We need a brushless AC servo motor with a built-in encoder. Our customers build small robots, ball-screw slides and belt axes. They already have the drive: 230 V three-phase, 2.7 A continuous, 8.1 A peak. They want 400 W at 3,000 rpm, so 1.27 N m rated and 3.8 N m peak, with a top speed of 4,500 rpm. These axes start and stop all day, so keep rotor inertia under 0.35 × 10⁻⁴ kg m². The drive holds position and watches for overload. It expects 2,000 lines, an index and three commutation signals as RS-422 pairs, from 5 V at no more than 200 mA.

It has to drop into existing machines: 60 mm square flange, 50 h7 pilot 3 mm high, four M5 screws on a 70 mm circle put in from the motor side, and a plain 14 h6 shaft 30 mm long, tapped M5. The shaft takes 196 N sideways 20 mm out from the mounting face, and 68 N along it either way. Give me 10,000 hours of bearing life at rated speed with those loads. Keep it within 140 mm behind the mounting face and 2 kg with cables. Both cables, about 1 m long with the usual circular plastic plugs (four and fifteen pins), leave from one side and stand out no more than 12 mm there. It runs on a 250 × 250 × 6 mm aluminium plate in 40 °C air, with dust and some spray, so IP43. The encoder should be replaceable with the motor still on its machine.

We'll make 20,000 a year and I want factory cost near $90 with cables. We're a small-motor shop with our own presses, casting, moulding and machining. Our press dies give one finished piece per stroke, so watch how many strokes you spend.

---

## What the ratings ask of a 60 mm square

1.27 N m at 3,000 rpm (314 rad/s) is 399 W. The mounting screws come in from behind, so the body must leave room for four M5 heads, 8.5 mm across, at its corners. A 10 mm notch with a 5 mm radius clears them. A 55 mm stator then leaves 2.5 mm of frame at the sides and about 2.9 mm behind the notches.

An outer rotor would give the force a longer lever, but 77 g of magnets at a 25 mm radius is already 0.48 × 10⁻⁴ kg m², over the limit. I put the rotor inside, 28.3 mm across and 55 mm long in the iron. Rated torque asks 1.27 / (2 × 34.6 cm³) = 18 kPa of shear at its surface, which magnets on the surface can give. The core with its length of shaft has 0.107 × 10⁻⁴ kg m², the magnets 0.123, and the ends about 0.06.

## Getting copper into closed slots

Twelve slots and eight poles put one short coil on each tooth. A one-piece stator needs a needle winder working through narrow slot openings. Twelve separate teeth wind easily, but then twelve pieces decide how round the bore is, and the running gap is only 0.35 mm. I split the iron the other way: an inner star of twelve straight teeth, joined by 0.5 mm bridges at the bore, and a separate yoke ring. Coils are wound on a mandrel and pushed on from outside, and the heated yoke drops over them. The price is some flux lost through the bridges.

Each coil has 46 turns of 0.6 mm wire. Four in series use about 25 m, so a phase has 0.0175 × 25 / 0.283 = 1.5 ohm. I estimate 1.32 N m at 2.6 A and 3.85 N m at 8.1 A, both still to be tested. That torque constant means 0.508 / √3 × 471 = 138 V between lines at 4,500 rpm, which leaves room under 230 V.

Top speed is 300 Hz in the iron. Sheet of 0.35 mm would lose less, but a 55 mm pack would take 157 sheets instead of 110. With three sheet shapes and one piece per stroke, 0.5 mm M400-50A already means 6.6 million strokes a year. The cost aim settles it at 0.5 mm.

## Holding the magnets

Sixteen neodymium arcs are glued between low ribs on the rotor sheets, in two rows of eight. At 4,500 rpm each pulls outward with 0.0048 × 0.0126 × 471² = 13 N, and a baked glass band over them carries that at 8 × 13 / (2π × 0.2 × 27) = 3 MPa, where such glass takes hundreds. A brass ring at each end gives metal to drill away for balance.

## Shaft loads and which bearing is fixed

The bearing centres are 84 mm apart and the side load acts 28 mm ahead of the front one. The front bearing carries 196 × 112 / 84 = 261 N and the rear 65 N. Bending at the 13.5 mm relief is 196 × 21.5 / 241 = 17 MPa. Tripled for the groove's sharp corners that is 52 MPa, and peak torque adds 3,800 / 483 = 8 MPa of shear. C45 stands about 250 MPa of bending in fatigue, so it is ample.

The 14 mm extension leads to a 15 mm bore in front, a 6202. A 6200 fits the rear. One must be fixed and the other float. Fixing the front one would let the encoder disc, 99 mm away, move by 99 × 11 × 10⁻⁶ × 60 = 0.065 mm as the motor warms, a quarter of its sensor gap. So a steel plate clamps the rear outer ring and the front one floats on a wave spring. One 60 N washer would give way to a 68 N pull, so two are nested for 120 N.

The rear bearing sets the life. With a full push it sees 120 + 68 = 188 N along the shaft, an equivalent load of 0.56 × 65 + 1.6 × 188 = 337 N, and (5,100 / 337)³ million turns is about 19,000 h at 3,000 rpm.

## An encoder that comes off from behind

A magnetic encoder would sit close to the motor's own magnets and have to interpolate its 2,000 lines. I choose a glass disc with real lines, read at a 13 mm radius across a 0.25 mm gap. That gap is wider than the rear bearing's end play, estimated at 0.16 mm. The disc sits on a keyed brass hub, and a shim picked for each motor sets the gap.

Keys line up stator, magnets and disc within 1.5°. Curved slots in the encoder housing's feet allow 3.5° each way to trim the rest. Cover, boards, disc and housing all come off rearward.

Two line drivers on the encoder board turn its six signals into RS-422 pairs. Straight into 100 ohm at the drive, six pairs at 3 V would take 180 mA. With 10 mA for the sensor and up to 50 mA for the LED that is 240 mA, over the 200 allowed. So each signal wire has 22 ohm in series: the pairs then take 6 × 3 / 144 = 0.125 A, which makes 185 mA and leaves 2.1 V at the drive. The two drivers' own current comes on top and must stay under 15 mA, so the parts list has to name a CMOS type.

## Housing made three ways

The frame has one section over 73.5 mm. Cast with 0.7° of draft it would lose 0.9 mm of wall toward one end, so it is sawn from a 6063 extrusion, which also brings the corner flutes and the groove for the yoke's tongue. It is shrunk onto the stator: 0.09 mm tight, less 0.06 mm when both are 100 K warmer. A fine groove crosses its four sides 23.5 mm behind the mounting face.

Flange, rear bracket, encoder cover and encoder housing have pockets and bosses. Milling them from bar would work against the cost aim, so they are die-cast in A380, with draft and 0.4 mm of stock on the turned faces. The outlets are moulded in glass-filled nylon, with brass sleeves to bear the screws' force. The coil insulators are PPS, for the heat.

## Cables, earth and spray

Both cables lie flat along one side, each in a nitrile grommet moulded onto its sheath, with ears behind the outlet's wall to take the pull. The phases end in a plug that reaches the connection board through a window in the bracket. Earth goes to a lug on bare metal inside. The feedback plug passes end first through a bushed hole, and its wires have a loop so that the cover can be drawn off before the plug is pulled.

A rubber shaft lip would add drag and wear. A steel shield with 0.9 mm round the shaft keeps out a 1 mm wire instead. Foam under the outlets and nitrile under the cover are squeezed to hard stops.

## Order of assembly

The stator is wound, joined, shrunk into the frame and potted. The 30 mm rear bearing can't pass the 29 mm stator bore, so it is clamped in its bracket first. The rotor then enters from the front in a jig and is pressed into the bearing, with a tube behind the inner ring so that the force passes no balls. Flange, encoder, trimming and cover follow.

## Check against the brief

- **Torque, speed and drive current:** to be tested. The estimates clear 1.27 and 3.8 N m by only 4% and 1%.
- **Inertia under 0.35 × 10⁻⁴ kg m²:** met, about 0.29.
- **Shaft loads:** met, 52 MPa at the shaft's notch against about 250, and the springs outdo the pull.
- **10,000 h:** met for fatigue, about 19,000 h. Grease life when hot is to be tested.
- **140 mm:** met, 124 mm. **12 mm at the outlets:** met, 10.4 mm. **2 kg:** met, 1.7 kg.
- **Flange, pilot, shaft, cables and plugs:** met. The pilot is 49.99 mm across and 3 mm high, the shaft 13.995 mm across and 30 mm long with its M5 thread, both within their fits. Four 5.5 mm holes lie on the 70 mm circle, and cables of 1.0 to 1.1 m end in four and fifteen pins.
- **Encoder signals and 200 mA:** to be tested with the drive's terminations connected. The line drivers make the RS-422 pairs, and I estimate 185 mA into 100 ohm, plus what the drivers themselves draw.
- **Continuous 400 W at 40 °C:** to be tested. I estimate 55 W of loss and a 95 °C case, only 10 K below the rating of the encoder's plug. There is no thermal sensor. A case at 95 °C also burns a hand, so two opposite sides of the frame carry a hot-surface label, and a leaflet packed with each motor, which isn't in the model yet, must tell the machine's builder to guard it wherever people can reach. A guard takes room and slows the air, so the heat test must be run with one on. The encoder's pairs must be loaded too, as they add about 0.4 W beside that plug.
- **IP43:** to be tested. The shield has 0.15 mm of play each way in its recess, so it must be centred when bonded, or one side opens past 1 mm.
- **Encoder replaceable in place:** met for access. A shim must be picked, and the commutation trimmed again while something turns the shaft.
- **$90:** not costed, so still open. Bought parts, press strokes and labour must be added up before release. The 0.5 mm sheet, extruded frame and die-cast ends serve it.

Two trade-offs remain. Changing the power cable means taking off the encoder and then the rear bracket with its bearing, and a potted stator can't be rewound.

design.py (build123d, millimetres) builds the pieces and their assembly, and ends with product, the parts list, where each made piece names the folder of its shop programs. Its other words: bodies: what moves as one, the first standing still; joins: how the copies of a body hold; joints: a tree, each at 0 in the pose drawn; cables: drawn only; order: each copy with the way it comes from, and how far; show: about six seconds of the product at work; in_place: wound, tied or threaded where it sits; yearly: how many are made in a year; spec: the ratings, loads, sizes and flows of such a product; drives: what moves each axis. Part 1 of 3:

FILE: design.py
"""Brushless AC servo motor, 60 mm frame, 400 W at 3000 rpm, with a 2000-line optical encoder."""
import math

from build123d import *


# Sizes that end in _AT are measured along the shaft, from the mounting face toward the encoder.
# Round pieces are built with z along the shaft and y toward the outlets.

# ---- Body
SIDE = 60
FLAT = 40  # width of each side between the corner flutes
FLUTE_R = 5  # clears the head of an M5 cap screw
EDGE_R = 2
FRAME_AT, BRACKET_AT, BRACKET_END_AT, LENGTH = 6, 79.5, 95, 124
STOCK = 0.4  # on the machined faces of the die castings
DRAFT, CORE_DRAFT, BOSS_DRAFT = 0.7, 1.1, 3
CAST_INSET = 0.1  # the castings lie this far under the frame's sides
PAD_W = 30  # flat seat for the outlets
SPIGOT_H, SPIGOT_PLAY, LEAD_IN = 3, 0.02, 0.5
SEAM_AT, SEAM_W, SEAM_DEPTH = 23.5, 0.4, 0.2
LABEL_R, LABEL_T, LABEL_AT = 14.4, 0.1, 50  # hot-surface triangles on the two sides beside the outlets
TIE_R, TIE_ANGLE = 30.5, 31.5  # the four M3 screws at each end of the frame
TIE_L, TIE_HOLE, TIE_BORE, TIE_GRIP = 10, 3.4, 5.8, 2.5

# ---- Flange: 60 mm servo flange, pilot 50 h7, four M5 on a 70 mm circle
FLANGE_R = 3.5
BOLT_CIRCLE, BOLT_HOLE = 70, 5.5
PILOT_D, PILOT_H = 49.99, 3
POCKET_R, POCKET_W, POCKET_ARC, POCKET_DEPTH = 21.2, 3.2, 58, 2.4
SHIELD_D, SHIELD_HOLE, SHIELD_T = 36, 15.8, 1
FRONT_BOSS_R, FRONT_BOSS_END, FRONT_HOLE_R = 20.3, 14, 9
FRONT_GROOVE_R, FRONT_GROOVE_AT = 24, 3

# ---- Bearings (bore, outside, width, outside of the inner ring)
FRONT_BEARING, REAR_BEARING = (15, 35, 11, 21.4), (10, 30, 9, 16.4)  # 6202 and 6200, both shielded and with C3 clearance
FRONT_SEAT_D, REAR_SEAT_D = FRONT_BEARING[1] + 0.02, REAR_BEARING[1] + 0.01  # H7
WAVE_AT, WAVE_OD, WAVE_ID, WAVE_T, WAVE_H = 0.4, 34.6, 29, 0.4, 1.7  # 3.8 high when free: 60 N each
WAVES, WAVE_PRESS = 2, 0.2  # nested, so that they outdo the shaft's rated pull; the crests press into the outer ring
FRONT_BEARING_AT = WAVE_AT + WAVE_H + (WAVES - 1) * WAVE_T
PLATFORM_D, PLATFORM_H = 42, 1.5  # carries the retainer and centres the encoder
RING_PROUD = 0.2  # more than ring and seat stray; the screws spring the retainer's lobes down onto the platform, and it is drawn flat
RETAINER_AT = BRACKET_END_AT + PLATFORM_H + RING_PROUD
REAR_BEARING_AT = RETAINER_AT - REAR_BEARING[2]
RETAINER_T, RETAINER_ID, RETAINER_OD, RETAINER_LOBE_R = 1.5, 24, 33, 3.3
RETAINER_SCREW_R, RETAINER_ANGLE, RETAINER_SCREW_L = 18.2, 30, 6
M25_HOLE = 2.9

# ---- Stator: an inner star and a yoke ring with 12 coils, potted in the frame
# At 2.6 A and with warm magnets it gives 1.32 N m, with 5% of ripple from peak to peak; at 8.1 A, 3.85 N m. A phase has 1.5 ohm.
# The rated load loses 55 W: on a 250 x 250 x 6 plate in air of 40 C the case reaches 95 C and the winding 110 C.
SLOTS, SHEET, SHEETS = 12, 0.5, 110
STACK, STACK_AT = SHEETS * SHEET, 20.5  # every pack is stacked to this height within half a sheet, and bonded
STATOR_D, STATOR_BORE, SHRINK_FIT = 55, 29, 0.09  # still tight at 120 C
FRAME_NECK_D, FRAME_RAW_D = 53, 52  # the stack's shoulder; the bore as extruded
RELIEF_W, RELIEF_DEPTH = 1, 0.25
TAP_DEPTH, DRILL_DEPTH = 9, 11  # M3 in the frame
YOKE_KEY_ANGLE, YOKE_KEY_W, YOKE_KEY_R, YOKE_KEY_PLAY = 60, 3, 28.6, 0.3  # a tongue on the yoke clocks the stator in a groove of the frame
TOOTH_W, TOOTH_TIP, BRIDGE = 4, 25.1, 0.5
SHOE_W, SHOE_R = 4.6, 15.3  # narrow shoes leave long, even bridges, which keep the ripple low
YOKE_FLAT, TOOTH_PLAY, TOOTH_FIT = 24.6, 0.1, 0.01  # the notches clear the teeth's flanks, and the yoke is shrunk onto their tips
WINDOW, POST_T, POST_R = STACK + 0.8, 1.3, 1.2  # between the insulators' posts: room for the longest stack
TUBE_L, TUBE_W = WINDOW + 2 * POST_T, TOOTH_W + TOOTH_PLAY
PAPER, LINER_L = 0.2, STACK + 5  # the liner shuts each side of a coil in, with a lap under the yoke, and stands 2.5 beyond the iron
COIL_FOOT, COIL_HEAD, COIL_BUILD = 15.55, 24.1, (1.6, 3.9)  # radii, and the winding's depth at each: room for 48 turns
WIRE_D, LAYERS = 0.6, (12, 12, 11, 8, 3)  # 0.68 over the enamel at most
CHEEK_T, CHEEK_W, CHEEK_L, TONGUE_T, TONGUE_L, INSULATOR_DRAFT = 0.8, 7.5, 4.3, 0.9, 6.1, 0.6
BLOCK_R, BLOCK_W, BLOCK_L, START_SLOT = 13.3, 6.6, 3.3, (1, 0.4)  # the rear insulator's terminal block
LEAD_R, LEAD_SIDE, LEAD_PIN, LEAD_PIN_L, LEAD_PIN_SUNK, LEAD_HOLE = 14.3, 1.65, 0.8, 6.5, 2.5, 1.1
LINK_AT = STACK_AT + (STACK + WINDOW) / 2 + TONGUE_L  # the connection board lies on the insulators' tongues
LINK_OD, LINK_ID, BOARD_T = 49.4, 26, 1.6
PHASE_SPOTS, PHASE_ANGLES = [(3, 23.4), (0, 20.5), (-3, 23.4)], (60, 90, 120)  # U, V, W: the socket's tails and each phase's first tooth
PHASE_SOCKET, PHASE_MOUTH_R, PHASE_NOSE, PHASE_BACK = (11, 6.6, 4.4), 24.4, (9.2, 5, 2.8), (9.6, 4, 4)
RESIN_NOSE, RESIN_FRONT_AT, RESIN_COVER, RESIN_REAR_R = (21.2, 13), 14.8, 1.5, (25.5, 25.1)  # it covers the end turns, the board and every joint

# ---- Rotor: 8 surface poles, 0.35 running gap
POLES, CORE_D, CORE_BORE, RIB_W, RIB_H = 8, 22.4, 17.02, 0.75, 0.5
CORE_KEY_H, CORE_KEY_PLAY = 0.9, 0.1  # a tongue in the bore lines up the ribs, and sets a north pole over the shaft's keyways
MAGNET_D, MAGNET_ARC, MAGNET_L, GLUE = 27.8, 40, 27.2, 0.03  # 0.23 of play between the ribs, and 0.5 between the two rows
BAND_D = 28.3
BALANCE_D, BALANCE_BORE, BALANCE_T, BALANCE_LEAD_IN = 25.3, 17, 2, 0.4

# ---- Shaft: 14 h6 x 30, tapped M5 in its end
SHAFT_D, SHAFT_OUT = 13.995, 30
END_THREAD, END_TAP, END_DRILL, END_CENTRE = 5, 12, 15, 7
COLLAR_D, NECK_D, JOURNAL_FIT, CORE_FIT = 19, 14, 0.004, 0.03  # the journals are k5
HUB_BORE, NUT_THREAD, THREAD_AT, THREAD_RELIEF, SHAFT_END_AT = 8, 5, 106.9, (3.7, 1.6), 114.1
KEY_AT, KEY_L, KEY_W, KEY_SUNK, KEY_RISE = 102, 8, 2, 1.2, 1  # DIN 6885 keyways in shaft and encoder hub, in line with the core's
REAR_CENTRE = 2.4

# ---- Rear bracket, inside
BRACKET_L = BRACKET_END_AT - BRACKET_AT
BRACKET_ROOM_R, BRACKET_WALL, REAR_BOSS_R, REAR_BOSS_AT, REAR_HOLE_R = 25.9, 5, 17.2, 86, 11.4
POWER_AT, PLUG_WAY_AT, PLUG_WAY = 86, 86.3, (10.6, 7, 1.7)  # a window for the phase plug, with the earth core behind it
EARTH_R, EARTH_ANGLE, EARTH_SCREW_L, LOCK_WASHER = 21.3, 295, 6, (6.2, 3.6, 0.8)
LUG_D, LUG_HOLE, LUG_T, LUG_BARREL, LUG_L = 5.5, 3.2, 0.75, 3.3, 8.5

# ---- Cover and gaskets
COVER_GASKET_T, COVER_GAP, COVER_STOP_D, STOP_PLAY = 1, 0.8, 6, 0.4  # stops round the screws leave the rubber squeezed by a fifth
COVER_AT = BRACKET_END_AT + COVER_GAP
COVER_L, COVER_WALL, COVER_EDGE_R, COVER_PAD_L = LENGTH - COVER_AT, 2.2, 1.5, 24
COVER_SCREW_R, COVER_ANGLE, COVER_GRIP, COVER_WELL = 28.5, 60, 4.5, 6.8
LEAD_WAY_D, BUSH_SEAT = 10, (11.2, 0.8)
BUSH_BORE, BUSH_L, BUSH_PLAY = 8.2, 4, 0.2  # the finished signal plug passes end first: 5 x 3, with its wires laid along it
COVER_ROOM = [(27.7, 17.5, 1.5), (9.2, 19.4, 5), (9.2, 27.7, 1.5)]  # a quarter, round one screw well
COVER_RIBS = [(9.2, 19.4, 3), (9.2, 23.7, 1), (5.5, 23.7, 1), (5.5, 27.7, 1), (-5.5, 27.7, 1), (-5.5, 23.7, 1), (-11, 23.7, 1), (-11, 27.7, 1)]  # keep the outlet's threads blind
GASKET_INSET, GASKET_ROOM = 0.3, [(26.7, 16.4, 1.5), (8, 18.4, 6), (8, 26.7, 1.5)]

# ---- Encoder
# Keys clock disc, magnets and stator to each other within 1.5 degrees; the housing's slots take up the rest.
HOUSING_H, HOUSING_T, HOUSING_HOLE, REBATE = 8.3, 3, 15, 1
ENCODER_D, RING_ID, RING_TOP_WALL = 43, 40.6, 1.35
FOOT_R, FOOT_ARC, FOOT_SCREW_R, FOOT_SCREW_L, TRIM_ARC = (18.5, 26.6), 32, 24, 12, 7
NOTCH_W, NOTCH_R = 12.6, 16.2  # room for the header's tails
DETECTOR_AT = BRACKET_END_AT + HOUSING_H
DETECTOR_T, DETECTOR_W, DETECTOR_R, DETECTOR_SCREW = 1, 21, (7.5, 19.9), (7.2, -11.5)
DETECTOR_DOWEL, DOWEL_D, DOWEL_HOLE = (8.2, -15.3), 2, 2.05  # two dowels set the array within 0.1 of its track; it bears 0.2
TRACK_R, CHIP, MASK_T, OPTICAL_GAP = 13, (6, 5, 1.6), 0.5, 0.25  # the gap is wider than the rear bearing's end play
SHIM = (14, HUB_BORE, 0.5)  # picked for each motor to set the optical gap
HUB_AT = RETAINER_AT + SHIM[2]
DISC_AT = DETECTOR_AT + DETECTOR_T + CHIP[2] + MASK_T + OPTICAL_GAP
DISC_D, DISC_HOLE, DISC_T = 31, 13.3, 1  # the play on the pilot is the room for centring the tracks
HUB_D, HUB_FLANGE_D, HUB_FLANGE_T, HUB_PILOT_D, HUB_PILOT_H = 13, 17, 1.5, 13, 2
NUT_AT = DISC_AT + HUB_PILOT_H
NUT_FLATS, NUT_H, NUT_FLANGE = 8, 5, (11.8, 1)  # DIN 6923, tightened to 2 N m
MAIN_AT = 114.7
RING_SCREW_R, RING_SCREW_L, RING_BOSS_D, M2_HOLE = 18.5, 16, 4.4, 2.2
HOLDER_W, HOLDER_T, HOLDER_D, HOLDER_H = 17, 1.4, 6.8, 5.4
LED_D, LED_RIM, LED_RIM_T, LED_PITCH, LED_HOLE = 4.7, 5.4, 1, 2.54, 0.9  # TO-18 can
LED_TAB, LED_TAB_ANGLE = (1, 1, 0.3), 45  # the TO-18 rim's index tab, beside the anode
TAB_SLOT_W, TAB_SLOT_R = 1.8, 3.6  # takes the largest TO-18 tab
LED_LIFT = 0.3  # keeps the steel can off the board's pads
LED_WELL = LED_LIFT + LED_RIM_T + 0.1
HEADER_R, HEADER_PINS, HEADER_PITCH, HEADER_HOLE = 17.8, 9, 1.27, 0.65
HEADER_W, HEADER_PIN, PIN_TAIL, STRIP_H, STRIP_DEPTH, PIN_ENTRY = 2.1, 0.4, 0.7, 4.3, 4, 3  # the header's pins stand in a socket strip under the encoder board
SIGNALS, SOCKET_Y, SOCKET_MOUTH, SOCKET = 15, 11, 3.5, (17, 5.4, 3.2)  # Pico-Clasp, 1 mm pitch
DRIVER, DRIVER_FOOT, DRIVER_PITCH, DRIVER_SPOTS = (9.9, 3.9, 1.75), (0.4, 6, 0.25), 1.27, [(-6, -6), (6, -6)]  # SO-16, clear of the wires' loop
RESISTORS, RESISTOR_SPOTS = (3.2, 1.6, 0.6), [(-6, -11), (0, -11), (6, -11)]  # 22 ohm in each of the twelve signal wires keeps the supply under 200 mA
PLUG_NOSE, PLUG_BACK, PLUG_GRIP = (SIGNALS + 0.2, 3, 1.7), (SOCKET[0], 2, 3), 0.04

# ---- Outlets, built on their seat with the cable leaving along -x
CABLE_D, CABLE_Z, OUTLET_H, OUTLET_WALL, EAR_T, OUTLET_SCREW_L = 6.6, 4.1, 9.3, 1.5, 3.2, 8
MOUTH_R, NOSE_R, NOSE_L = 4.1, 5.3, 2
GROMMET_R, GROMMET_LIP, GROMMET_SQUEEZE = 5, 2, 0.2
GROMMET_EAR, GROMMET_EAR_W, GROMMET_EAR_H = 2, 10.3, 6
POWER_FRONT, POWER_BACK, POWER_W, POWER_TOP_W, POWER_TOP_BACK, POWER_SKIRT = -14, 7, 28, 12, 5, 1.2
POWER_SCREW, POWER_NOTCH = (1.5, 9.5), (-4, 6.7)
FEEDBACK_AT, FEEDBACK_FRONT, FEEDBACK_BACK, FEEDBACK_W = 110, -8.5, 12.8, 14
FEEDBACK_SCREWS, FEEDBACK_WELL, FEEDBACK_EAR_R = [(8.2, 0), (-8.2, -9.6)], 5.6, 4.6
FOAM_T, OUTLET_GAP = 1.5, 1  # nose, ears and grommet stand on the metal, and leave the foam squeezed by a third
POWER_PAD, PAD_PLAY = (-1.5, 7), 0.1  # where the ears' feet begin
SLEEVE_D, SLEEVE_BORE, SLEEVE_FIT = 3.8, 2.7, 0.08  # brass sleeves bear the screws' force
OUTLET_TAP, OUTLET_DRILL = 4.5, 5.2  # M2.5

# ---- Connectors: circular plastic (CPC), shell 13 for power and shell 17 for feedback; z runs in from the mouth
POWER_SHELL, FEEDBACK_SHELL = 20.6, 27
INSERT_Z, INSERT_END, SHELL_END, PIN_TIP = 12, 28, 14.5, 3
POWER_HOOD = [(11.8, SHELL_END), (11.8, 18), (11, 19), (11, 27), (12.5, 36), (12.5, 41), (13.5, 41.5), (13.5, 44), (12.5, 44.5), (9, 52)]
FEEDBACK_HOOD = [(15.5, SHELL_END), (15.5, 18), (14.5, 19), (14.3, 28), (12, 38), (9.5, 44)]
CLAMP_L, CLAMP_W, CLAMP_SCREWS, CLAMP_T = 10, 27, 20, 5
POWER_CAVITIES = [(3.8 * i, 3.8 * j) for j in (1, 0, -1) for i in (-1, 0, 1)]
FEEDBACK_CAVITIES = [(3.1 * (i - (n - 1) / 2), 2.7 * (2.5 - j)) for j, n in enumerate((3, 5, 6, 6, 5, 3)) for i in range(n)]
POWER_PINS, FEEDBACK_PINS = [POWER_CAVITIES[i] for i in (2, 4, 5, 8)], [FEEDBACK_CAVITIES[i] for i in (1, 2, 5, 6, 7, 10, 11, 12, 13, 17, 18, 19, 23, 24, 27)]
POWER_PIN_D, FEEDBACK_PIN_D = 1.6, 1
POWER_PLUG_LIES = ((-23, 69, 9.5), 25, 14, 75)  # mouth, heading, rise, roll
FEEDBACK_PLUG_LIES = ((-23, 35.5, 15.5), 29, 0, 20)

# ---- Cables: 1.0 to 1.1 m long, coiled behind the motor
CORE_WIRE_D, SIGNAL_WIRE_D = 1.7, 0.6  # 0.75 and 0.08 mm2
CORES_IN_CABLE, CORE_BEND = [(1.3, 0), (0, -1.3), (-1.3, 0), (0, 1.3)], 5.3  # U, V, W, earth
EARTH_DROP_AT = 88.9  # between the phase socket and the floor of the bracket, to which this core is bonded
EARTH_RUN = [(88.7, 21.9, 66), (88.2, 22.6, 48), (87.8, 22.5, 30), (87.6, 20.8, 14), (87.6, 19.7, 0), (87.9, 19.9, -17)]  # round the bosses: along the shaft, radius, angle
LOOP_Y, LOOP_Z, LOOP_R = 1.5, 2.95, 2.05  # the signal wires' turn over the encoder board
POWER_RUN = [(40, 11, 65), (21, 25, 67), (6, 40, 69), (-6, 53, 66), (-21, 69, 53), (-35, 87, 42), (-48, 106, 32), (-55, 130, 21), (-34, 152, 8), (-5, 152, 11),
             (17, 138, 16), (45, 128, 20), (66, 139, 24), (71, 161, 26), (64, 179, 23), (46, 197, 16), (16, 207, 18), (-11, 202, 18), (-23, 192, 13), (-32, 154, 15),
             (-22, 131, 12), (-3, 119, 6), (27, 114, 4), (56, 114, 12), (72, 128, 27), (71, 162, 33), (56, 181, 29), (31, 192, 28), (2, 185, 28), (-15, 169, 24),
             (-16, 141, 21), (4, 122, 21), (41, 125, 13), (77, 144, 4), (107, 135, 6), (112, 105, 13), (95, 91, 21), (81, 89, 24)]
FEEDBACK_RUN = [(106, 29, 64), (94, 46, 58), (84, 65, 45), (76, 90, 32), (57, 112, 30), (42, 127, 40), (28, 142, 51), (16, 160, 60),
                (11, 184, 55), (18, 198, 39), (34, 196, 19), (53, 176, 9), (45, 138, 4), (16, 113, 11), (-12, 113, 5), (-31, 128, 10),
                (-41, 147, 19), (-26, 181, 19), (0, 192, 12), (26, 191, 18), (45, 180, 23), (52, 155, 19), (36, 133, 11), (9, 128, 15),
                (-11, 148, 17), (-7, 173, 15), (19, 186, 13), (47, 175, 15), (71, 153, 11), (107, 144, 8), (127, 119, 10), (128, 92, 5),
                (108, 75, 4), (80, 74, 6), (54, 74, 11)]
STRAP_W, STRAP_T, STRAP_SPAN, STRAP_LOOP = 2.5, 1, 7.7, 7.6
TIES = [((40.5, 187, 25), (2.5, 4, 6), (-0.9, 0.45, -0.1)), ((71, 162, 29.5), (0, 1, 8), (-0.3, 1, -0.1))]  # middle, across, along


# ================================================================ Sketch helpers
def polar(r, angle):
    return r * math.cos(math.radians(angle)), r * math.sin(math.radians(angle))


def turn(point, angle):
    c, s = polar(1, angle)
    return (point[0] * c - point[1] * s, point[0] * s + point[1] * c, *point[2:])


def pattern(points, count):
    return [turn(p, 360 * i / count) for i in range(count) for p in points]


def circle_of(r, angle, count):
    return pattern([polar(r, angle)], count)


def outline(corners, plane=Plane.XY):
    """A polygon of (x, y) and (x, y, corner radius)."""
    with BuildSketch() as sketch:
        Polygon(*[c[:2] for c in corners], align=None)
        for radius in sorted({c[2] for c in corners if len(c) > 2}):
            spots = [c for c in corners if c[2:] == (radius,)]
            fillet([v for v in sketch.vertices() if any(math.dist((v.X, v.Y), c[:2]) < 1e-4 for c in spots)], radius)
    face = sketch.face()
    return plane * (face if face.normal_at().Z > 0 else -face)


def section(corners):
    """Half a section in (radius, z), to be revolved about z."""
    return outline(corners, Plane.XZ)


def box_corners(x0, x1, half_w, r0, r1=None):
    return [(x0, -half_w, r0), (x1, -half_w, r1 or r0), (x1, half_w, r1 or r0), (x0, half_w, r0)]


def body_corners(inset=0):
    side, flat = SIDE / 2 - inset, FLAT / 2 - inset
    return pattern([(side, flat, EDGE_R), (flat, flat, FLUTE_R + inset), (flat, side, EDGE_R)], 4)


def slope(depth, angle):
    return depth * math.tan(math.radians(angle))


def downward(z):
    """A sketch plane that faces -z; its y is reversed."""
    return Plane((0, 0, z), x_dir=(1, 0, 0), z_dir=(0, 0, -1))


def drafted(sketch, height, angle):
    """The sketch raised along its normal, narrowing by the draft angle."""
    plane = Plane(sketch.face())
    with BuildPart() as prism:
        extrude(sketch, amount=height)
        draft(prism.faces().filter_by(lambda face: abs(face.normal_at().Z) < 0.5), plane, angle)
    return prism.part


def bores(spots, d, z0, z1, taper=0):
    """Holes or pins along z, of diameter d at z0."""
    with BuildPart() as pin:
        revolve(section([(0, z0), (d / 2, z0), (d / 2 - slope(abs(z1 - z0), taper), z1), (0, z1)]), axis=Axis.Z)
    return [Pos(*spot) * pin.part for spot in spots]


def cast_boss(r, root, end):
    """A round boss as cast, with draft and a radius at its root."""
    sunk = root + math.copysign(1, root - end)
    with BuildPart() as boss:
        revolve(section([(0, end), (r - 0.1, end), (r + 0.1, root, 0.6), (r + 1, root), (r + 1, sunk), (0, sunk)]), axis=Axis.Z)
    return boss.part


def drilled(spots, d, tap_d, z0, tap, depth):
    """Blind tapped holes from z0, with the drill's point; negative depths run toward -z."""
    way = math.copysign(1, depth)
    with BuildPart() as hole:
        revolve(section([(0, z0), (d / 2, z0), (d / 2, z0 + tap), (tap_d / 2, z0 + tap), (tap_d / 2, z0 + depth),
                         (0, z0 + depth + way * slope(tap_d / 2, 20))]), axis=Axis.Z)
    return [Pos(*spot) * hole.part for spot in spots]


def from_top(spots, d, depth):
    """Holes that enter the outlets' side of the body at (x, z)."""
    return [Solid.make_cylinder(d / 2, depth, Plane((x, SIDE / 2, z), z_dir=(0, -1, 0))) for x, z in spots]


TIE_SPOTS = circle_of(TIE_R, TIE_ANGLE, 4)
BOLT_SPOTS = circle_of(BOLT_CIRCLE / 2, 45, 4)
COVER_SPOTS = circle_of(COVER_SCREW_R, COVER_ANGLE, 4)
RETAINER_SPOTS = circle_of(RETAINER_SCREW_R, RETAINER_ANGLE, 3)
FOOT_SPOTS = circle_of(FOOT_SCREW_R, 0, 2)
RING_SPOTS = circle_of(RING_SCREW_R, 45, 4)
DETECTOR_SPOTS = [(side * DETECTOR_SCREW[0], DETECTOR_SCREW[1]) for side in (-1, 1)]
DOWEL_SPOTS = [(side * DETECTOR_DOWEL[0], DETECTOR_DOWEL[1]) for side in (-1, 1)]
HEADER_SPOTS = [((i - (HEADER_PINS - 1) / 2) * HEADER_PITCH, -HEADER_R) for i in range(HEADER_PINS)]
LED_SPOTS = [(side * LED_PITCH / 2, -TRACK_R) for side in (-1, 1)]
POWER_SCREWS = [(POWER_SCREW[0], side * POWER_SCREW[1]) for side in (-1, 1)]
SWING_R = 43  # just outside the flange's corners


# ================================================================ Housing
# Turned contours in (radius, z)
FLANGE_FACE = [(SWING_R, 0), (PILOT_D / 2, 0), (PILOT_D / 2, LEAD_IN - PILOT_H), (PILOT_D / 2 - LEAD_IN, -PILOT_H),
               (SHIELD_D / 2, -PILOT_H), (SHIELD_D / 2, SHIELD_T - PILOT_H), (0, SHIELD_T - PILOT_H)]
FRONT_SPIGOT_R = (FRAME_NECK_D - SPIGOT_PLAY) / 2
FLANGE_BACK = [(SWING_R, FRAME_AT), (FRONT_SPIGOT_R, FRAME_AT), (FRONT_SPIGOT_R, FRAME_AT + SPIGOT_H - LEAD_IN), (FRONT_SPIGOT_R - LEAD_IN, FRAME_AT + SPIGOT_H)]
FLANGE_SEAT = [(FRONT_SEAT_D / 2 + LEAD_IN, FRONT_BOSS_END), (FRONT_SEAT_D / 2, FRONT_BOSS_END - LEAD_IN), (FRONT_SEAT_D / 2, WAVE_AT), (0, WAVE_AT)]


def flange_casting():
    pilot_r, spigot_r, seat_r = PILOT_D / 2 + STOCK, FRONT_SPIGOT_R + STOCK, FRONT_SEAT_D / 2 - STOCK
    front, back, spigot_end, floor = -PILOT_H - STOCK, FRAME_AT + STOCK, FRAME_AT + SPIGOT_H, WAVE_AT + STOCK
    with BuildPart() as flange:
        with BuildSketch(Plane.XY.offset(-STOCK)):
            RectangleRounded(SIDE, SIDE, FLANGE_R)
        extrude(amount=FRAME_AT + 2 * STOCK, taper=2)
        add(cast_boss(pilot_r, -STOCK, front))
        add(cast_boss(spigot_r, back, spigot_end))
        add(bores([(0, 0)], 2 * FRONT_GROOVE_R, spigot_end, FRONT_BOSS_END))
        revolve(section([(FRONT_BOSS_R, FRONT_BOSS_END), (FRONT_BOSS_R + 0.4, FRONT_GROOVE_AT, 1), (FRONT_GROOVE_R, FRONT_GROOVE_AT, 1), (FRONT_GROOVE_R + 0.6, FRONT_BOSS_END)]),
                axis=Axis.Z, mode=Mode.SUBTRACT)  # cored groove round the bearing boss
        revolve(section([(0, front), (SHIELD_D / 2 - STOCK, front), (SHIELD_D / 2 - 2 * STOCK, front + SHIELD_T, 0.8), (FRONT_HOLE_R + 0.2, front + SHIELD_T), (FRONT_HOLE_R, -STOCK),
                         (FRONT_HOLE_R + 0.2, floor), (seat_r - 0.3, floor, 0.8), (seat_r + 0.1, FRONT_BOSS_END), (0, FRONT_BOSS_END)]), axis=Axis.Z, mode=Mode.SUBTRACT)
        with BuildSketch(Plane.XY.offset(front)):  # four curved pockets in the pilot's face
            for i in range(4):
                SlotArc(Edge.make_circle(POCKET_R, start_angle=90 * i - POCKET_ARC / 2, end_angle=90 * i + POCKET_ARC / 2), POCKET_W)
        extrude(amount=POCKET_DEPTH + STOCK, taper=7, mode=Mode.SUBTRACT)
        fillet(flange.edges(Select.LAST).group_by(Axis.Z)[-1], 0.6)
    return flange.part


def make_flange():
    with BuildPart() as flange:
        add(flange_casting())
        revolve(section([*FLANGE_FACE, (0, -2 * PILOT_H), (SWING_R, -2 * PILOT_H)]), axis=Axis.Z, mode=Mode.SUBTRACT)
        revolve(section([*FLANGE_BACK, (SWING_R, FRAME_AT + SPIGOT_H)]), axis=Axis.Z, mode=Mode.SUBTRACT)
        revolve(section([*FLANGE_SEAT, (0, FRONT_BOSS_END)]), axis=Axis.Z, mode=Mode.SUBTRACT)
        add(bores(BOLT_SPOTS, BOLT_HOLE, 0, FRAME_AT), mode=Mode.SUBTRACT)
        add(bores(TIE_SPOTS, TIE_HOLE, 0, FRAME_AT), mode=Mode.SUBTRACT)
        add(bores(TIE_SPOTS, TIE_BORE, 0, FRAME_AT - TIE_GRIP), mode=Mode.SUBTRACT)
    return flange.part


def washer(outside, hole, thickness):
    with BuildPart() as ring:
        with BuildSketch():
            Circle(outside / 2)
            Circle(hole / 2, mode=Mode.SUBTRACT)
        extrude(amount=thickness)
    return ring.part


def make_shaft_shield():
    return washer(SHIELD_D - 0.3, SHIELD_HOLE, SHIELD_T)


FRAME_L, SHOULDER = BRACKET_AT - FRAME_AT, STACK_AT - FRAME_AT
FRAME_BORE = [(STATOR_D / 2 + LEAD_IN, FRAME_L), (STATOR_D / 2, FRAME_L - LEAD_IN), (STATOR_D / 2, SHOULDER), (FRAME_NECK_D / 2, SHOULDER),
              (FRAME_NECK_D / 2, LEAD_IN), (FRAME_NECK_D / 2 + LEAD_IN, 0)]


def frame_profile():
    """As extruded, with the groove for the yoke's tongue."""
    with BuildSketch() as profile:
        add(outline(body_corners()))
        Circle(FRAME_RAW_D / 2, mode=Mode.SUBTRACT)
        with PolarLocations(YOKE_KEY_R + YOKE_KEY_PLAY, 1, YOKE_KEY_ANGLE):
            RectangleRounded(5, YOKE_KEY_W + YOKE_KEY_PLAY, 0.4, align=(Align.MAX, Align.CENTER), mode=Mode.SUBTRACT)
    return profile.face()


def make_frame():
    with BuildPart() as frame:
        extrude(frame_profile(), amount=FRAME_L, dir=(0, 0, 1))
        with BuildSketch(Plane.XY.offset(SEAM_AT - FRAME_AT)):
            Rectangle(SIDE + 1, SIDE + 1)
            Rectangle(SIDE - 2 * SEAM_DEPTH, SIDE - 2 * SEAM_DEPTH, mode=Mode.SUBTRACT)
        extrude(amount=SEAM_W / 2, both=True, mode=Mode.SUBTRACT)
        revolve(section([*FRAME_BORE, (0, 0), (0, FRAME_L)]), axis=Axis.Z, mode=Mode.SUBTRACT)
        add(bores([(0, 0)], STATOR_D + 2 * RELIEF_DEPTH, SHOULDER, SHOULDER + RELIEF_W), mode=Mode.SUBTRACT)
        add(drilled(TIE_SPOTS, 3, 2.5, 0, TAP_DEPTH, DRILL_DEPTH), mode=Mode.SUBTRACT)
        add(drilled(TIE_SPOTS, 3, 2.5, FRAME_L, -TAP_DEPTH, -DRILL_DEPTH), mode=Mode.SUBTRACT)
    return frame.part


REAR_SPIGOT_R, PLATFORM_R, PLATFORM_Z = (STATOR_D - SPIGOT_PLAY) / 2, (PLATFORM_D - SPIGOT_PLAY) / 2, BRACKET_L + PLATFORM_H
REAR_SEAT_Z, REAR_BOSS_Z, BRACKET_FLOOR = REAR_BEARING_AT - BRACKET_AT, REAR_BOSS_AT - BRACKET_AT, BRACKET_L - BRACKET_WALL
BRACKET_FRONT = [(SWING_R, 0), (REAR_SPIGOT_R, 0), (REAR_SPIGOT_R, LEAD_IN - SPIGOT_H), (REAR_SPIGOT_R - LEAD_IN, -SPIGOT_H)]
BRACKET_BACK = [(SWING_R, BRACKET_L), (PLATFORM_R, BRACKET_L), (PLATFORM_R, PLATFORM_Z - 0.3), (PLATFORM_R - 0.3, PLATFORM_Z),
                (REAR_SEAT_D / 2 + LEAD_IN, PLATFORM_Z), (REAR_SEAT_D / 2, PLATFORM_Z - LEAD_IN), (REAR_SEAT_D / 2, REAR_SEAT_Z), (0, REAR_SEAT_Z)]
BRACKET_TAPS = [(COVER_SPOTS, 3, 2.5, BRACKET_L, 6.5, 8.5), (FOOT_SPOTS, 2.5, 2.05, BRACKET_L, 6, 7.5), (RETAINER_SPOTS, 2.5, 2.05, PLATFORM_Z, 6, 7.5)]
POWER_TAPS = [(y, POWER_AT + x - BRACKET_AT) for x, y in POWER_SCREWS]
LEAD_WAY_L = 6  # through the wall of bracket and cover


def outlet_pad(z):
    """Stock for the flat seat of an outlet."""
    return outline([(-PAD_W / 2, SIDE / 2 - 2), (PAD_W / 2, SIDE / 2 - 2), (PAD_W / 2, SIDE / 2 + 1.5 * STOCK), (-PAD_W / 2, SIDE / 2 + 1.5 * STOCK)], Plane.XY.offset(z))


def lead_way(z):
    """The hole under the feedback outlet, with a seat for the bush's rim."""
    return [*from_top([(0, z)], LEAD_WAY_D, LEAD_WAY_L), *from_top([(0, z)], *BUSH_SEAT)]


def outlet_threads(spots):
    """Blind, so that no water follows the screws in."""
    hole = drilled([(0, 0)], 2.5, 2.05, 0, OUTLET_TAP, OUTLET_DRILL)[0]
    return [Plane((x, SIDE / 2, z), z_dir=(0, -1, 0)) * hole for x, z in spots]


def make_lead_bush():  # keeps the wires off the metal
    bore, outside, rim, rim_t = BUSH_BORE / 2, (LEAD_WAY_D - BUSH_PLAY) / 2, (BUSH_SEAT[0] - BUSH_PLAY) / 2, BUSH_SEAT[1]
    with BuildPart() as bush:
        revolve(section([(bore, 0, 0.4), (rim, 0), (rim, -rim_t), (outside, -rim_t), (outside - 0.05, -BUSH_L, 0.25), (bore - 0.05, -BUSH_L, 0.4)]), axis=Axis.Z)
    return bush.part


def bracket_casting():
    spigot_r, seat_r, back, top, floor = REAR_SPIGOT_R + STOCK, REAR_SEAT_D / 2 - STOCK, BRACKET_L + STOCK, PLATFORM_Z + STOCK, REAR_SEAT_Z + STOCK
    with BuildPart() as bracket:
        extrude(outline(body_corners(CAST_INSET), Plane.XY.offset(-STOCK)), amount=BRACKET_L + 2 * STOCK, taper=DRAFT)
        extrude(outlet_pad(-STOCK), amount=BRACKET_L + 2 * STOCK, taper=DRAFT)
        add(cast_boss(spigot_r, -STOCK, -SPIGOT_H))
        add(cast_boss(PLATFORM_R + STOCK, back, top))
        revolve(section([(0, -SPIGOT_H), (BRACKET_ROOM_R, -SPIGOT_H), (BRACKET_ROOM_R - 0.6, BRACKET_FLOOR, 0.8), (REAR_BOSS_R + 0.25, BRACKET_FLOOR, 0.8),
                         (REAR_BOSS_R, REAR_BOSS_Z), (REAR_HOLE_R + 0.2, REAR_BOSS_Z), (REAR_HOLE_R, floor), (seat_r - 0.3, floor, 0.8), (seat_r + 0.1, top), (0, top)]),
                axis=Axis.Z, mode=Mode.SUBTRACT)  # room for the leads, bearing boss and seat
        add(bores(RETAINER_SPOTS + FOOT_SPOTS, 5.8, BRACKET_FLOOR + 0.5, REAR_BOSS_Z, BOSS_DRAFT))  # screw bosses
        add(bores(TIE_SPOTS, TIE_BORE - STOCK, back, TIE_GRIP + STOCK, 2), mode=Mode.SUBTRACT)  # cored screw wells
    return bracket.part


def face_pad(length):
    """What the face mill takes off the outlet's seat."""
    return Solid.make_box(SIDE, 2, length + 2, Plane((-SIDE / 2, SIDE / 2, -1)))


def make_rear_bracket():
    with BuildPart() as bracket:
        add(bracket_casting())
        revolve(section([*BRACKET_FRONT, (SWING_R, -SPIGOT_H)]), axis=Axis.Z, mode=Mode.SUBTRACT)
        revolve(section([*BRACKET_BACK, (0, PLATFORM_Z + 1), (SWING_R, PLATFORM_Z + 1)]), axis=Axis.Z, mode=Mode.SUBTRACT)
        add(face_pad(BRACKET_L), mode=Mode.SUBTRACT)
        add(bores(TIE_SPOTS, TIE_HOLE, 0, BRACKET_L), mode=Mode.SUBTRACT)
        add(bores(TIE_SPOTS, TIE_BORE, TIE_GRIP, BRACKET_L), mode=Mode.SUBTRACT)
        for spots, d, tap_d, z, tap, depth in BRACKET_TAPS:
            add(drilled(spots, d, tap_d, z, -tap, -depth), mode=Mode.SUBTRACT)
        add(bores([polar(EARTH_R, EARTH_ANGLE)], 3, BRACKET_FLOOR, PLATFORM_Z), mode=Mode.SUBTRACT)  # M3 for the earth lug
        add(outlet_threads(POWER_TAPS), mode=Mode.SUBTRACT)
        with BuildSketch(Plane((0, SIDE / 2, PLUG_WAY_AT - BRACKET_AT), x_dir=(1, 0, 0), z_dir=(0, -1, 0))):
            RectangleRounded(*PLUG_WAY)
        extrude(amount=LEAD_WAY_L, mode=Mode.SUBTRACT)
    return bracket.part


def make_bearing_retainer():
    with BuildPart() as retainer:
        with BuildSketch() as plate:
            Circle(RETAINER_OD / 2)
            for i in range(3):
                with Locations(Rot(0, 0, RETAINER_ANGLE + 120 * i) * Pos(RETAINER_SCREW_R / 2, 0)):
                    SlotCenterToCenter(RETAINER_SCREW_R, 2 * RETAINER_LOBE_R)
            fillet([v for v in plate.vertices() if abs(math.hypot(v.X, v.Y) - RETAINER_OD / 2) < 1e-4 and abs(v.Y) > 1], 1)
            Circle(RETAINER_ID / 2, mode=Mode.SUBTRACT)
            with Locations(*RETAINER_SPOTS):
                Circle(M25_HOLE / 2, mode=Mode.SUBTRACT)
        extrude(amount=RETAINER_T)
    return retainer.part


FEEDBACK_TAPS = [(-x, FEEDBACK_AT + y - COVER_AT) for x, y in FEEDBACK_SCREWS]


def cover_room():
    corners = pattern(COVER_ROOM, 4)
    with BuildPart() as room:
        add(drafted(outline(corners[:1] + COVER_RIBS + corners[3:]), COVER_L - COVER_WALL, CORE_DRAFT))
        fillet(room.faces().sort_by(Axis.Z)[-1].edges(), 0.8)
    return room.part


def cover_casting():
    with BuildPart() as cover:
        extrude(outline(body_corners(CAST_INSET)), amount=COVER_L, taper=DRAFT)
        fillet(cover.faces().sort_by(Axis.Z)[-1].edges(), COVER_EDGE_R)
        extrude(outlet_pad(0), amount=COVER_PAD_L, taper=DRAFT)
        add(cover_room(), mode=Mode.SUBTRACT)
        add(bores(COVER_SPOTS, COVER_STOP_D, 0, -COVER_GAP, BOSS_DRAFT))
        add(bores(COVER_SPOTS, COVER_WELL, COVER_L, COVER_GRIP, CORE_DRAFT), mode=Mode.SUBTRACT)
    return cover.part


def make_encoder_cover():
    with BuildPart() as cover:
        add(cover_casting())
        add(face_pad(COVER_L), mode=Mode.SUBTRACT)
        add(bores(COVER_SPOTS, TIE_HOLE, -COVER_GAP, COVER_GRIP), mode=Mode.SUBTRACT)
        add(outlet_threads(FEEDBACK_TAPS), mode=Mode.SUBTRACT)
        add(lead_way(FEEDBACK_AT - COVER_AT), mode=Mode.SUBTRACT)
    return cover.part


def gasket(thickness, corners, holes, window=None):
    with BuildPart() as sheet:
        extrude(outline(corners), amount=thickness)
        if window:
            extrude(outline(window), amount=thickness, mode=Mode.SUBTRACT)
        for spots, d in holes:
            add(bores(spots, d, 0, thickness), mode=Mode.SUBTRACT)
    return sheet.part


def make_warning_label():  # its symbol is printed
    with BuildPart() as label:
        extrude(outline([(*spot, 1.5) for spot in circle_of(LABEL_R, 90, 3)]), amount=LABEL_T)
    return label.part


def make_cover_gasket():
    return gasket(COVER_GASKET_T, body_corners(GASKET_INSET), [(COVER_SPOTS, COVER_STOP_D + STOP_PLAY)], pattern(GASKET_ROOM, 4))


# ================================================================ Stator
def star_outline():
    with BuildSketch() as star:
        Circle(STATOR_BORE / 2 + BRIDGE)
        with PolarLocations(0, SLOTS):
            Rectangle(TOOTH_TIP, TOOTH_W, align=(Align.MIN, Align.CENTER))
            Rectangle(SHOE_R, SHOE_W, align=(Align.MIN, Align.CENTER))
    return star.sketch


def make_star_lamination():
    with BuildPart() as star:
        extrude(star_outline(), amount=SHEET)
        Cylinder(STATOR_BORE / 2, 2 * SHEET, mode=Mode.SUBTRACT)
    return star.part


def yoke_outline():
    with BuildSketch() as yoke:
        Circle((STATOR_D + SHRINK_FIT) / 2)
        with PolarLocations(YOKE_KEY_R, 1, YOKE_KEY_ANGLE):
            RectangleRounded(3, YOKE_KEY_W, 0.4, align=(Align.MAX, Align.CENTER))
        RegularPolygon(YOKE_FLAT, SLOTS, major_radius=False, rotation=180 / SLOTS, mode=Mode.SUBTRACT)
        with PolarLocations(TOOTH_TIP - TOOTH_FIT, SLOTS):  # notches that key the teeth
            Rectangle(2, TUBE_W, align=(Align.MAX, Align.CENTER), mode=Mode.SUBTRACT)
    return yoke.sketch


def make_yoke_lamination():
    with BuildPart() as yoke:
        extrude(yoke_outline(), amount=SHEET)
    return yoke.part


# The pieces of a wound coil are built with x along the shaft from the stack's middle, and z outward from the axis along their tooth.
POST_X, CHEEK_TOP = WINDOW / 2, COIL_FOOT - PAPER
BLOCK_END = POST_X + CHEEK_L
WRAP_X, WRAP_L = BLOCK_END + (TONGUE_L - CHEEK_L) / 2, 2 * WIRE_D
LEAD_PLACES = [Location(Plane((BLOCK_END - LEAD_PIN_SUNK, side * LEAD_SIDE, LEAD_R), x_dir=(0, 1, 0), z_dir=(1, 0, 0))) for side in (-1, 1)]


def prong(x, length, width, z0, z1):
    """A bar along x, with draft."""
    with BuildPart() as bar:
        extrude(outline([(-width / 2, z0), (width / 2, z0), (width / 2, z1), (-width / 2, z1)], Plane.YZ.offset(x)), amount=length, taper=INSULATOR_DRAFT)
    return bar.part


def insulator(tongue_l):
    """A post that carries the end turns round the tooth's end, between a cheek and a tongue."""
    half = TUBE_W / 2
    with BuildPart() as end:
        extrude(outline([(POST_X, -half), (POST_X + POST_T, -half, POST_R), (POST_X + POST_T, half, POST_R), (POST_X, half)], Plane.XY.offset(CHEEK_TOP - 0.2)),
                amount=COIL_HEAD - CHEEK_TOP + 0.4)
        add(prong(POST_X, CHEEK_L, CHEEK_W, CHEEK_TOP - CHEEK_T, CHEEK_TOP))
        add(prong(POST_X, tongue_l, TOOTH_W, COIL_HEAD, COIL_HEAD + TONGUE_T))
    return end.part


def make_front_insulator():
    with BuildPart() as end:
        add(insulator(TONGUE_L + 1))
        tip = end.faces().sort_by(Axis.X)[-1]
        chamfer(tip.edges().sort_by(Axis.Z)[1:], LEAD_IN)  # leads the yoke's notch onto the tooth
    return end.part


def make_rear_insulator():
    with BuildPart() as end:
        add(insulator(TONGUE_L))
        add(prong(BLOCK_END - BLOCK_L, BLOCK_L, BLOCK_W, BLOCK_R, CHEEK_TOP - CHEEK_T / 2))
        with Locations((POST_X + POST_T + PAPER, 0, CHEEK_TOP - START_SLOT[1])):  # the start of the wire passes under the winding
            Box(CHEEK_L, START_SLOT[0], 1, align=(Align.MIN, Align.CENTER, Align.MIN), mode=Mode.SUBTRACT)
        with Locations(*LEAD_PLACES):
            add(bores([(0, 0)], LEAD_PIN - 0.04, 0, LEAD_PIN_SUNK), mode=Mode.SUBTRACT)
    return end.part


def make_terminal_pin():
    with BuildPart() as pin:
        add(bores([(0, 0)], LEAD_PIN, 0, LEAD_PIN_L))
        chamfer(pin.edges().filter_by(GeomType.CIRCLE), 0.2)
    return pin.part


def round_posts(build, z):
    """The outline that lies so far outside the two posts."""
    with BuildSketch(Plane.XY.offset(z)) as turn_of_wire:
        RectangleRounded(TUBE_L + 2 * build, TUBE_W + 2 * build, POST_R + build)
    return turn_of_wire.sketch


def coil_sides(paper):
    """Both straight sides of a coil with the tooth between them, grown by the paper."""
    lean = (COIL_BUILD[1] - COIL_BUILD[0]) / (COIL_HEAD - COIL_FOOT)
    half = [(TUBE_W / 2 + PAPER + COIL_BUILD[0] + lean * (z - COIL_FOOT) + paper * math.hypot(1, lean), z) for z in (COIL_FOOT - paper, COIL_HEAD + 2 * paper)]
    with BuildPart() as sides:
        extrude(outline([*half, *[(-y, z) for y, z in half[::-1]]], Plane.YZ), amount=LINER_L / 2, both=True)
    return sides.part


def make_slot_liner():
    """One sheet goes round the posts; its flaps are folded over the wound sides and lapped. The lap is drawn solid"""
    with BuildPart() as liner:
        add(coil_sides(PAPER))
        add(coil_sides(0), mode=Mode.SUBTRACT)
        Box(2 * LINER_L, TUBE_W, SIDE, mode=Mode.SUBTRACT)
        extrude(round_posts(PAPER, COIL_FOOT), amount=COIL_HEAD - COIL_FOOT)
        extrude(round_posts(0, COIL_FOOT), amount=COIL_HEAD - COIL_FOOT, mode=Mode.SUBTRACT)
    return liner.part


def winding():
    """The coil's outside, with its start and finish wrapped round the terminal pins."""
    x, r = POST_X + POST_T + PAPER + WIRE_D, WIRE_D / 2
    start, finish = CHEEK_TOP - START_SLOT[1] + r + 0.05, COIL_FOOT + WIRE_D
    with BuildPart() as coil:
        loft([round_posts(PAPER + build, z) for build, z in zip(COIL_BUILD, (COIL_FOOT, COIL_HEAD))], ruled=True)
        for tail in ([(x, 0, start), (WRAP_X, 0, start), (WRAP_X, -LEAD_SIDE, LEAD_R)], [(x, LEAD_SIDE, finish), (WRAP_X, LEAD_SIDE, finish), (WRAP_X, LEAD_SIDE, LEAD_R)]):
            with BuildLine() as wire:
                FilletPolyline(*tail, radius=WIRE_D)
            with BuildSketch(Plane(tail[0], z_dir=(1, 0, 0))):
                Circle(r)
            sweep(path=wire.line)
        with BuildSketch(Plane.YZ.offset(WRAP_X)):
            with Locations((-LEAD_SIDE, LEAD_R), (LEAD_SIDE, LEAD_R)):
                Circle(LEAD_PIN / 2 + WIRE_D)
        extrude(amount=WRAP_L / 2, both=True)
    return coil.part


def make_coil():
    with BuildPart() as coil:
        add(winding())
        extrude(round_posts(PAPER, COIL_FOOT), amount=COIL_HEAD - COIL_FOOT, mode=Mode.SUBTRACT)
        with Locations(*LEAD_PLACES):
            add(make_terminal_pin(), mode=Mode.SUBTRACT)
    return coil.part


def make_connection_board():
    with BuildPart() as board:
        add(washer(LINK_OD, LINK_ID, BOARD_T))
        add(bores(pattern([(LEAD_R, -LEAD_SIDE), (LEAD_R, LEAD_SIDE)], SLOTS) + PHASE_SPOTS, LEAD_HOLE, 0, BOARD_T), mode=Mode.SUBTRACT)
    return board.part


def tooth(i):
    return Location((0, 0, STACK_AT + STACK / 2), (0, 0, 360 * i / SLOTS)) * Location(Plane((0, 0, 0), x_dir=(0, 0, 1), z_dir=(1, 0, 0)))


PHASE_SEAT = Location((0, PHASE_MOUTH_R, LINK_AT + BOARD_T))

def make_stator_resin():
    """Poured under vacuum, round an arbor and with the socket's mouth plugged. What soaks into the coils and their liners is left off"""
    (nose_r, nose_at), end, back = RESIN_NOSE, STACK_AT + STACK, LINK_AT + BOARD_T + RESIN_COVER
    step = LINK_AT - TONGUE_L + CHEEK_L - BLOCK_L - 0.3  # clear of the magnets
    with BuildPart() as wound:
        add([coil_sides(PAPER), winding(), make_rear_insulator(), Rot(0, 0, 180) * make_front_insulator(), *[place * bores([(0, 0)], LEAD_PIN, 0, LEAD_PIN_L)[0] for place in LEAD_PLACES]])
    with BuildPart() as resin:
        revolve(section([(STATOR_BORE / 2, RESIN_FRONT_AT), (nose_r, RESIN_FRONT_AT), (nose_r + 0.2, nose_at), (FRAME_NECK_D / 2, nose_at), (FRAME_NECK_D / 2, end), (RESIN_REAR_R[0], end),
                         (RESIN_REAR_R[1], back), (LINK_ID / 2, back), (LINK_ID / 2, step), (STATOR_BORE / 2, step)]), axis=Axis.Z)
        for sheet in (star_outline(), yoke_outline()):
            extrude(Plane.XY.offset(STACK_AT) * sheet, amount=STACK, mode=Mode.SUBTRACT)
        add([tooth(i) * wound.part for i in range(SLOTS)], mode=Mode.SUBTRACT)
        add(Pos(0, 0, LINK_AT) * washer(LINK_OD, LINK_ID - 1, BOARD_T), mode=Mode.SUBTRACT)
        add(bores(PHASE_SPOTS, LEAD_PIN, LINK_AT, LINK_AT - 0.4), mode=Mode.SUBTRACT)
        with Locations(PHASE_SEAT * Pos(0, -PHASE_SOCKET[1])):
            Box(PHASE_SOCKET[0], 2 * PHASE_SOCKET[1], PHASE_SOCKET[2], align=(Align.CENTER, Align.MIN, Align.MIN), mode=Mode.SUBTRACT)
    return resin.part


# ================================================================ Rotor
FRONT_SHOULDER_AT, COLLAR_END_AT, CORE_END_AT = FRONT_BEARING_AT + FRONT_BEARING[2], STACK_AT - BALANCE_T, STACK_AT + STACK + BALANCE_T + 1
HUB_SEAT_D = HUB_BORE - 0.01
# Each step of the shaft: diameter, and where it ends toward the collar
FRONT_STEPS = [(SHAFT_D, FRONT_BEARING_AT - 1), (FRONT_BEARING[0] + JOURNAL_FIT, FRONT_SHOULDER_AT), (COLLAR_D, COLLAR_END_AT)]
REAR_STEPS = [(NUT_THREAD, THREAD_AT), (HUB_SEAT_D, RETAINER_AT - 0.7), (REAR_BEARING[0] + JOURNAL_FIT, REAR_BEARING_AT), (NECK_D, CORE_END_AT), (CORE_BORE + CORE_FIT, COLLAR_END_AT)]
# Reliefs: root diameter, from, to
SHAFT_RELIEFS = [(FRONT_BEARING[0] - 2 * RELIEF_DEPTH, FRONT_SHOULDER_AT - RELIEF_W, FRONT_SHOULDER_AT), (SHAFT_D - 2 * RELIEF_DEPTH, FRONT_STEPS[0][1] - RELIEF_W, FRONT_STEPS[0][1]),
                 (REAR_BEARING[0] - 2 * RELIEF_DEPTH, REAR_BEARING_AT, REAR_BEARING_AT + RELIEF_W), (THREAD_RELIEF[0], THREAD_AT, THREAD_AT + THREAD_RELIEF[1])]


def stepped(start, steps):
    """The contour of a stepped shaft from its end, with a lead-in on each step."""
    points = []
    for d, end in steps:
        points += [(d / 2 - 0.4, start), (d / 2, start + math.copysign(0.4, end - start)), (d / 2, end)]
        start = end
    return points


KEYWAY = Plane((HUB_SEAT_D / 2 - KEY_SUNK, 0, KEY_AT), x_dir=(0, 0, 1), z_dir=(1, 0, 0))  # its floor
CORE_KEYWAY_X, CORE_KEYWAY_ENDS = REAR_STEPS[-1][0] / 2 - KEY_SUNK, (STACK_AT - 0.2, CORE_END_AT + 1)  # its floor and the centres of its ends


def make_hub_key():
    with BuildPart() as key:
        with BuildSketch():
            SlotOverall(KEY_L, KEY_W)
        extrude(amount=KEY_W)
        chamfer(key.edges().filter_by(Plane.XY), 0.2)
    return key.part


def make_shaft():
    with BuildPart() as shaft:
        revolve(section([(0, -SHAFT_OUT), *stepped(-SHAFT_OUT, FRONT_STEPS), *stepped(SHAFT_END_AT, REAR_STEPS)[::-1], (0, SHAFT_END_AT)]), axis=Axis.Z)
        for d, z0, z1 in SHAFT_RELIEFS:
            revolve(section([(d / 2, z0), (COLLAR_D, z0), (COLLAR_D, z1), (d / 2, z1)]), axis=Axis.Z, mode=Mode.SUBTRACT)
        with BuildSketch(KEYWAY):
            SlotOverall(KEY_L, KEY_W)
        extrude(amount=KEY_SUNK, mode=Mode.SUBTRACT)
        with BuildSketch(Plane((CORE_KEYWAY_X, 0, sum(CORE_KEYWAY_ENDS) / 2), x_dir=(0, 0, 1), z_dir=(1, 0, 0))):
            SlotCenterToCenter(CORE_KEYWAY_ENDS[1] - CORE_KEYWAY_ENDS[0], KEY_W)
        extrude(amount=2 * KEY_SUNK, mode=Mode.SUBTRACT)
        add(drilled([(0, 0)], END_THREAD, 4.2, -SHAFT_OUT, END_TAP, END_DRILL), mode=Mode.SUBTRACT)
        for d, z, way in ((END_CENTRE, -SHAFT_OUT, 1), (REAR_CENTRE, SHAFT_END_AT, -1)):  # 60 degree centres
            revolve(section([(0, z), (d / 2, z), (0, z + way * slope(d / 2, 60))]), axis=Axis.Z, mode=Mode.SUBTRACT)
    return shaft.part


def make_rotor_lamination():
    with BuildPart() as core:
        with BuildSketch():
            Circle(CORE_D / 2)
            with PolarLocations(CORE_D / 2, POLES, 180 / POLES):  # ribs that space the magnets
                Rectangle(2 * RIB_H, RIB_W)
            Circle(CORE_BORE / 2, mode=Mode.SUBTRACT)
            with Locations((CORE_BORE / 2, 0)):
                RectangleRounded(2 * CORE_KEY_H, KEY_W - CORE_KEY_PLAY, 0.3)
        extrude(amount=SHEET)
    return core.part


def make_balancing_ring():
    with BuildPart() as ring:
        add(washer(BALANCE_D, BALANCE_BORE, BALANCE_T))
        chamfer(ring.edges().filter_by(GeomType.CIRCLE).group_by(Axis.Z)[0].sort_by(SortBy.RADIUS)[0], BALANCE_LEAD_IN)
    return ring.part


def make_magnet():
    r0, r1 = CORE_D / 2 + GLUE, MAGNET_D / 2
    with BuildPart() as magnet:
        revolve(outline([(r0, 0), (r1, 0), (r1, MAGNET_L), (r0, MAGNET_L)], Plane.XZ.rotated((0, 0, -MAGNET_ARC / 2))), axis=Axis.Z, revolution_arc=MAGNET_ARC)
    return magnet.part


def make_rotor_band():
    return washer(BAND_D, MAGNET_D + 2 * GLUE, STACK)


# ================================================================ Encoder
HOUSING_FEET = [(FOOT_R[1] + 1, 0), (PLATFORM_D / 2 + LEAD_IN, 0), (PLATFORM_D / 2, LEAD_IN), (PLATFORM_D / 2, PLATFORM_H + 0.5), (0, PLATFORM_H + 0.5)]
HOUSING_TOP = [(FOOT_R[1] + 1, HOUSING_H - REBATE), (RING_ID / 2 - 0.05, HOUSING_H - REBATE), (RING_ID / 2 - 0.05, HOUSING_H - 0.3), (RING_ID / 2 - 0.35, HOUSING_H), (0, HOUSING_H)]


def housing_casting():
    top = downward(HOUSING_H + STOCK)
    with BuildPart() as housing:
        add(bores([(0, 0)], ENCODER_D, HOUSING_H + STOCK, HOUSING_H - HOUSING_T, BOSS_DRAFT))
        with BuildSketch(Plane.XY.offset(HOUSING_H - HOUSING_T)):
            with Locations((0, -NOTCH_R - NOTCH_W / 2)):
                RectangleRounded(NOTCH_W, NOTCH_W, 1)
        extrude(amount=HOUSING_T + STOCK, taper=BOSS_DRAFT, mode=Mode.SUBTRACT)
        add(bores([(0, 0)], HOUSING_HOLE, HOUSING_H - HOUSING_T, HOUSING_H + STOCK, BOSS_DRAFT), mode=Mode.SUBTRACT)
        for angle in (0, 180):
            with BuildSketch(top) as foot:
                Circle(FOOT_R[1])
                Circle(FOOT_R[0], mode=Mode.SUBTRACT)
                Polygon((0, 0), polar(SIDE, angle - FOOT_ARC / 2), polar(SIDE, angle + FOOT_ARC / 2), align=None, mode=Mode.INTERSECT)
                fillet(foot.vertices(), 1.2)
            extrude(amount=HOUSING_H + 2 * STOCK, taper=1.7)
    return housing.part


def make_encoder_housing():
    with BuildPart() as housing:
        add(housing_casting())
        revolve(section([*HOUSING_FEET, (0, -1), (FOOT_R[1] + 1, -1)]), axis=Axis.Z, mode=Mode.SUBTRACT)
        revolve(section([*HOUSING_TOP, (0, HOUSING_H + 1), (FOOT_R[1] + 1, HOUSING_H + 1)]), axis=Axis.Z, mode=Mode.SUBTRACT)
        with BuildSketch():  # slots for trimming the commutation
            for angle in (0, 180):
                SlotArc(Edge.make_circle(FOOT_SCREW_R, start_angle=angle - TRIM_ARC / 2, end_angle=angle + TRIM_ARC / 2), M25_HOLE)
        extrude(amount=HOUSING_H, mode=Mode.SUBTRACT)
        add(bores(RING_SPOTS + DETECTOR_SPOTS, 2, 0, HOUSING_H), mode=Mode.SUBTRACT)
        add(bores(DOWEL_SPOTS, DOWEL_D, 0, HOUSING_H), mode=Mode.SUBTRACT)  # H7
    return housing.part


HUB_L, DISC_Z = NUT_AT - HUB_AT, DISC_AT - HUB_AT


def make_encoder_hub():
    with BuildPart() as hub:
        revolve(section([(HUB_BORE / 2, 0), *stepped(0, [(HUB_D, DISC_Z - HUB_FLANGE_T), (HUB_FLANGE_D, DISC_Z)]), *stepped(HUB_L, [(HUB_PILOT_D, DISC_Z)])[::-1], (HUB_BORE / 2, HUB_L)]), axis=Axis.Z)
        chamfer(hub.edges().filter_by(GeomType.CIRCLE).group_by(Axis.Z)[0].sort_by(SortBy.RADIUS)[0], 0.4)
        Box(HUB_BORE / 2 + KEY_RISE, KEY_W, HUB_L, align=(Align.MIN, Align.CENTER, Align.MIN), mode=Mode.SUBTRACT)
    return hub.part


def make_code_disc():
    return washer(DISC_D, DISC_HOLE, DISC_T)


def block(length, width, height):
    with BuildPart() as part:
        Box(length, width, height, align=(Align.CENTER, Align.CENTER, Align.MIN))
    return part.part


def make_detector():
    return block(*CHIP)


def make_mask():
    return block(*CHIP[:2], MASK_T)


def make_detector_board():
    with BuildPart() as board:
        with BuildSketch():
            Circle(DETECTOR_R[1])
            with Locations((0, -DETECTOR_R[0] - DETECTOR_W / 2)):
                Rectangle(DETECTOR_W, DETECTOR_W, mode=Mode.INTERSECT)
        extrude(amount=DETECTOR_T)
        for spots, d in ((DETECTOR_SPOTS, M2_HOLE), (DOWEL_SPOTS, DOWEL_HOLE), (HEADER_SPOTS, HEADER_HOLE)):
            add(bores(spots, d, 0, DETECTOR_T), mode=Mode.SUBTRACT)
    return board.part


def make_detector_dowel():
    with BuildPart() as dowel:
        add(bores([(0, 0)], DOWEL_D + 0.006, 0, HOUSING_T + DETECTOR_T))  # m6
        chamfer(dowel.edges().filter_by(GeomType.CIRCLE), 0.2)
    return dowel.part
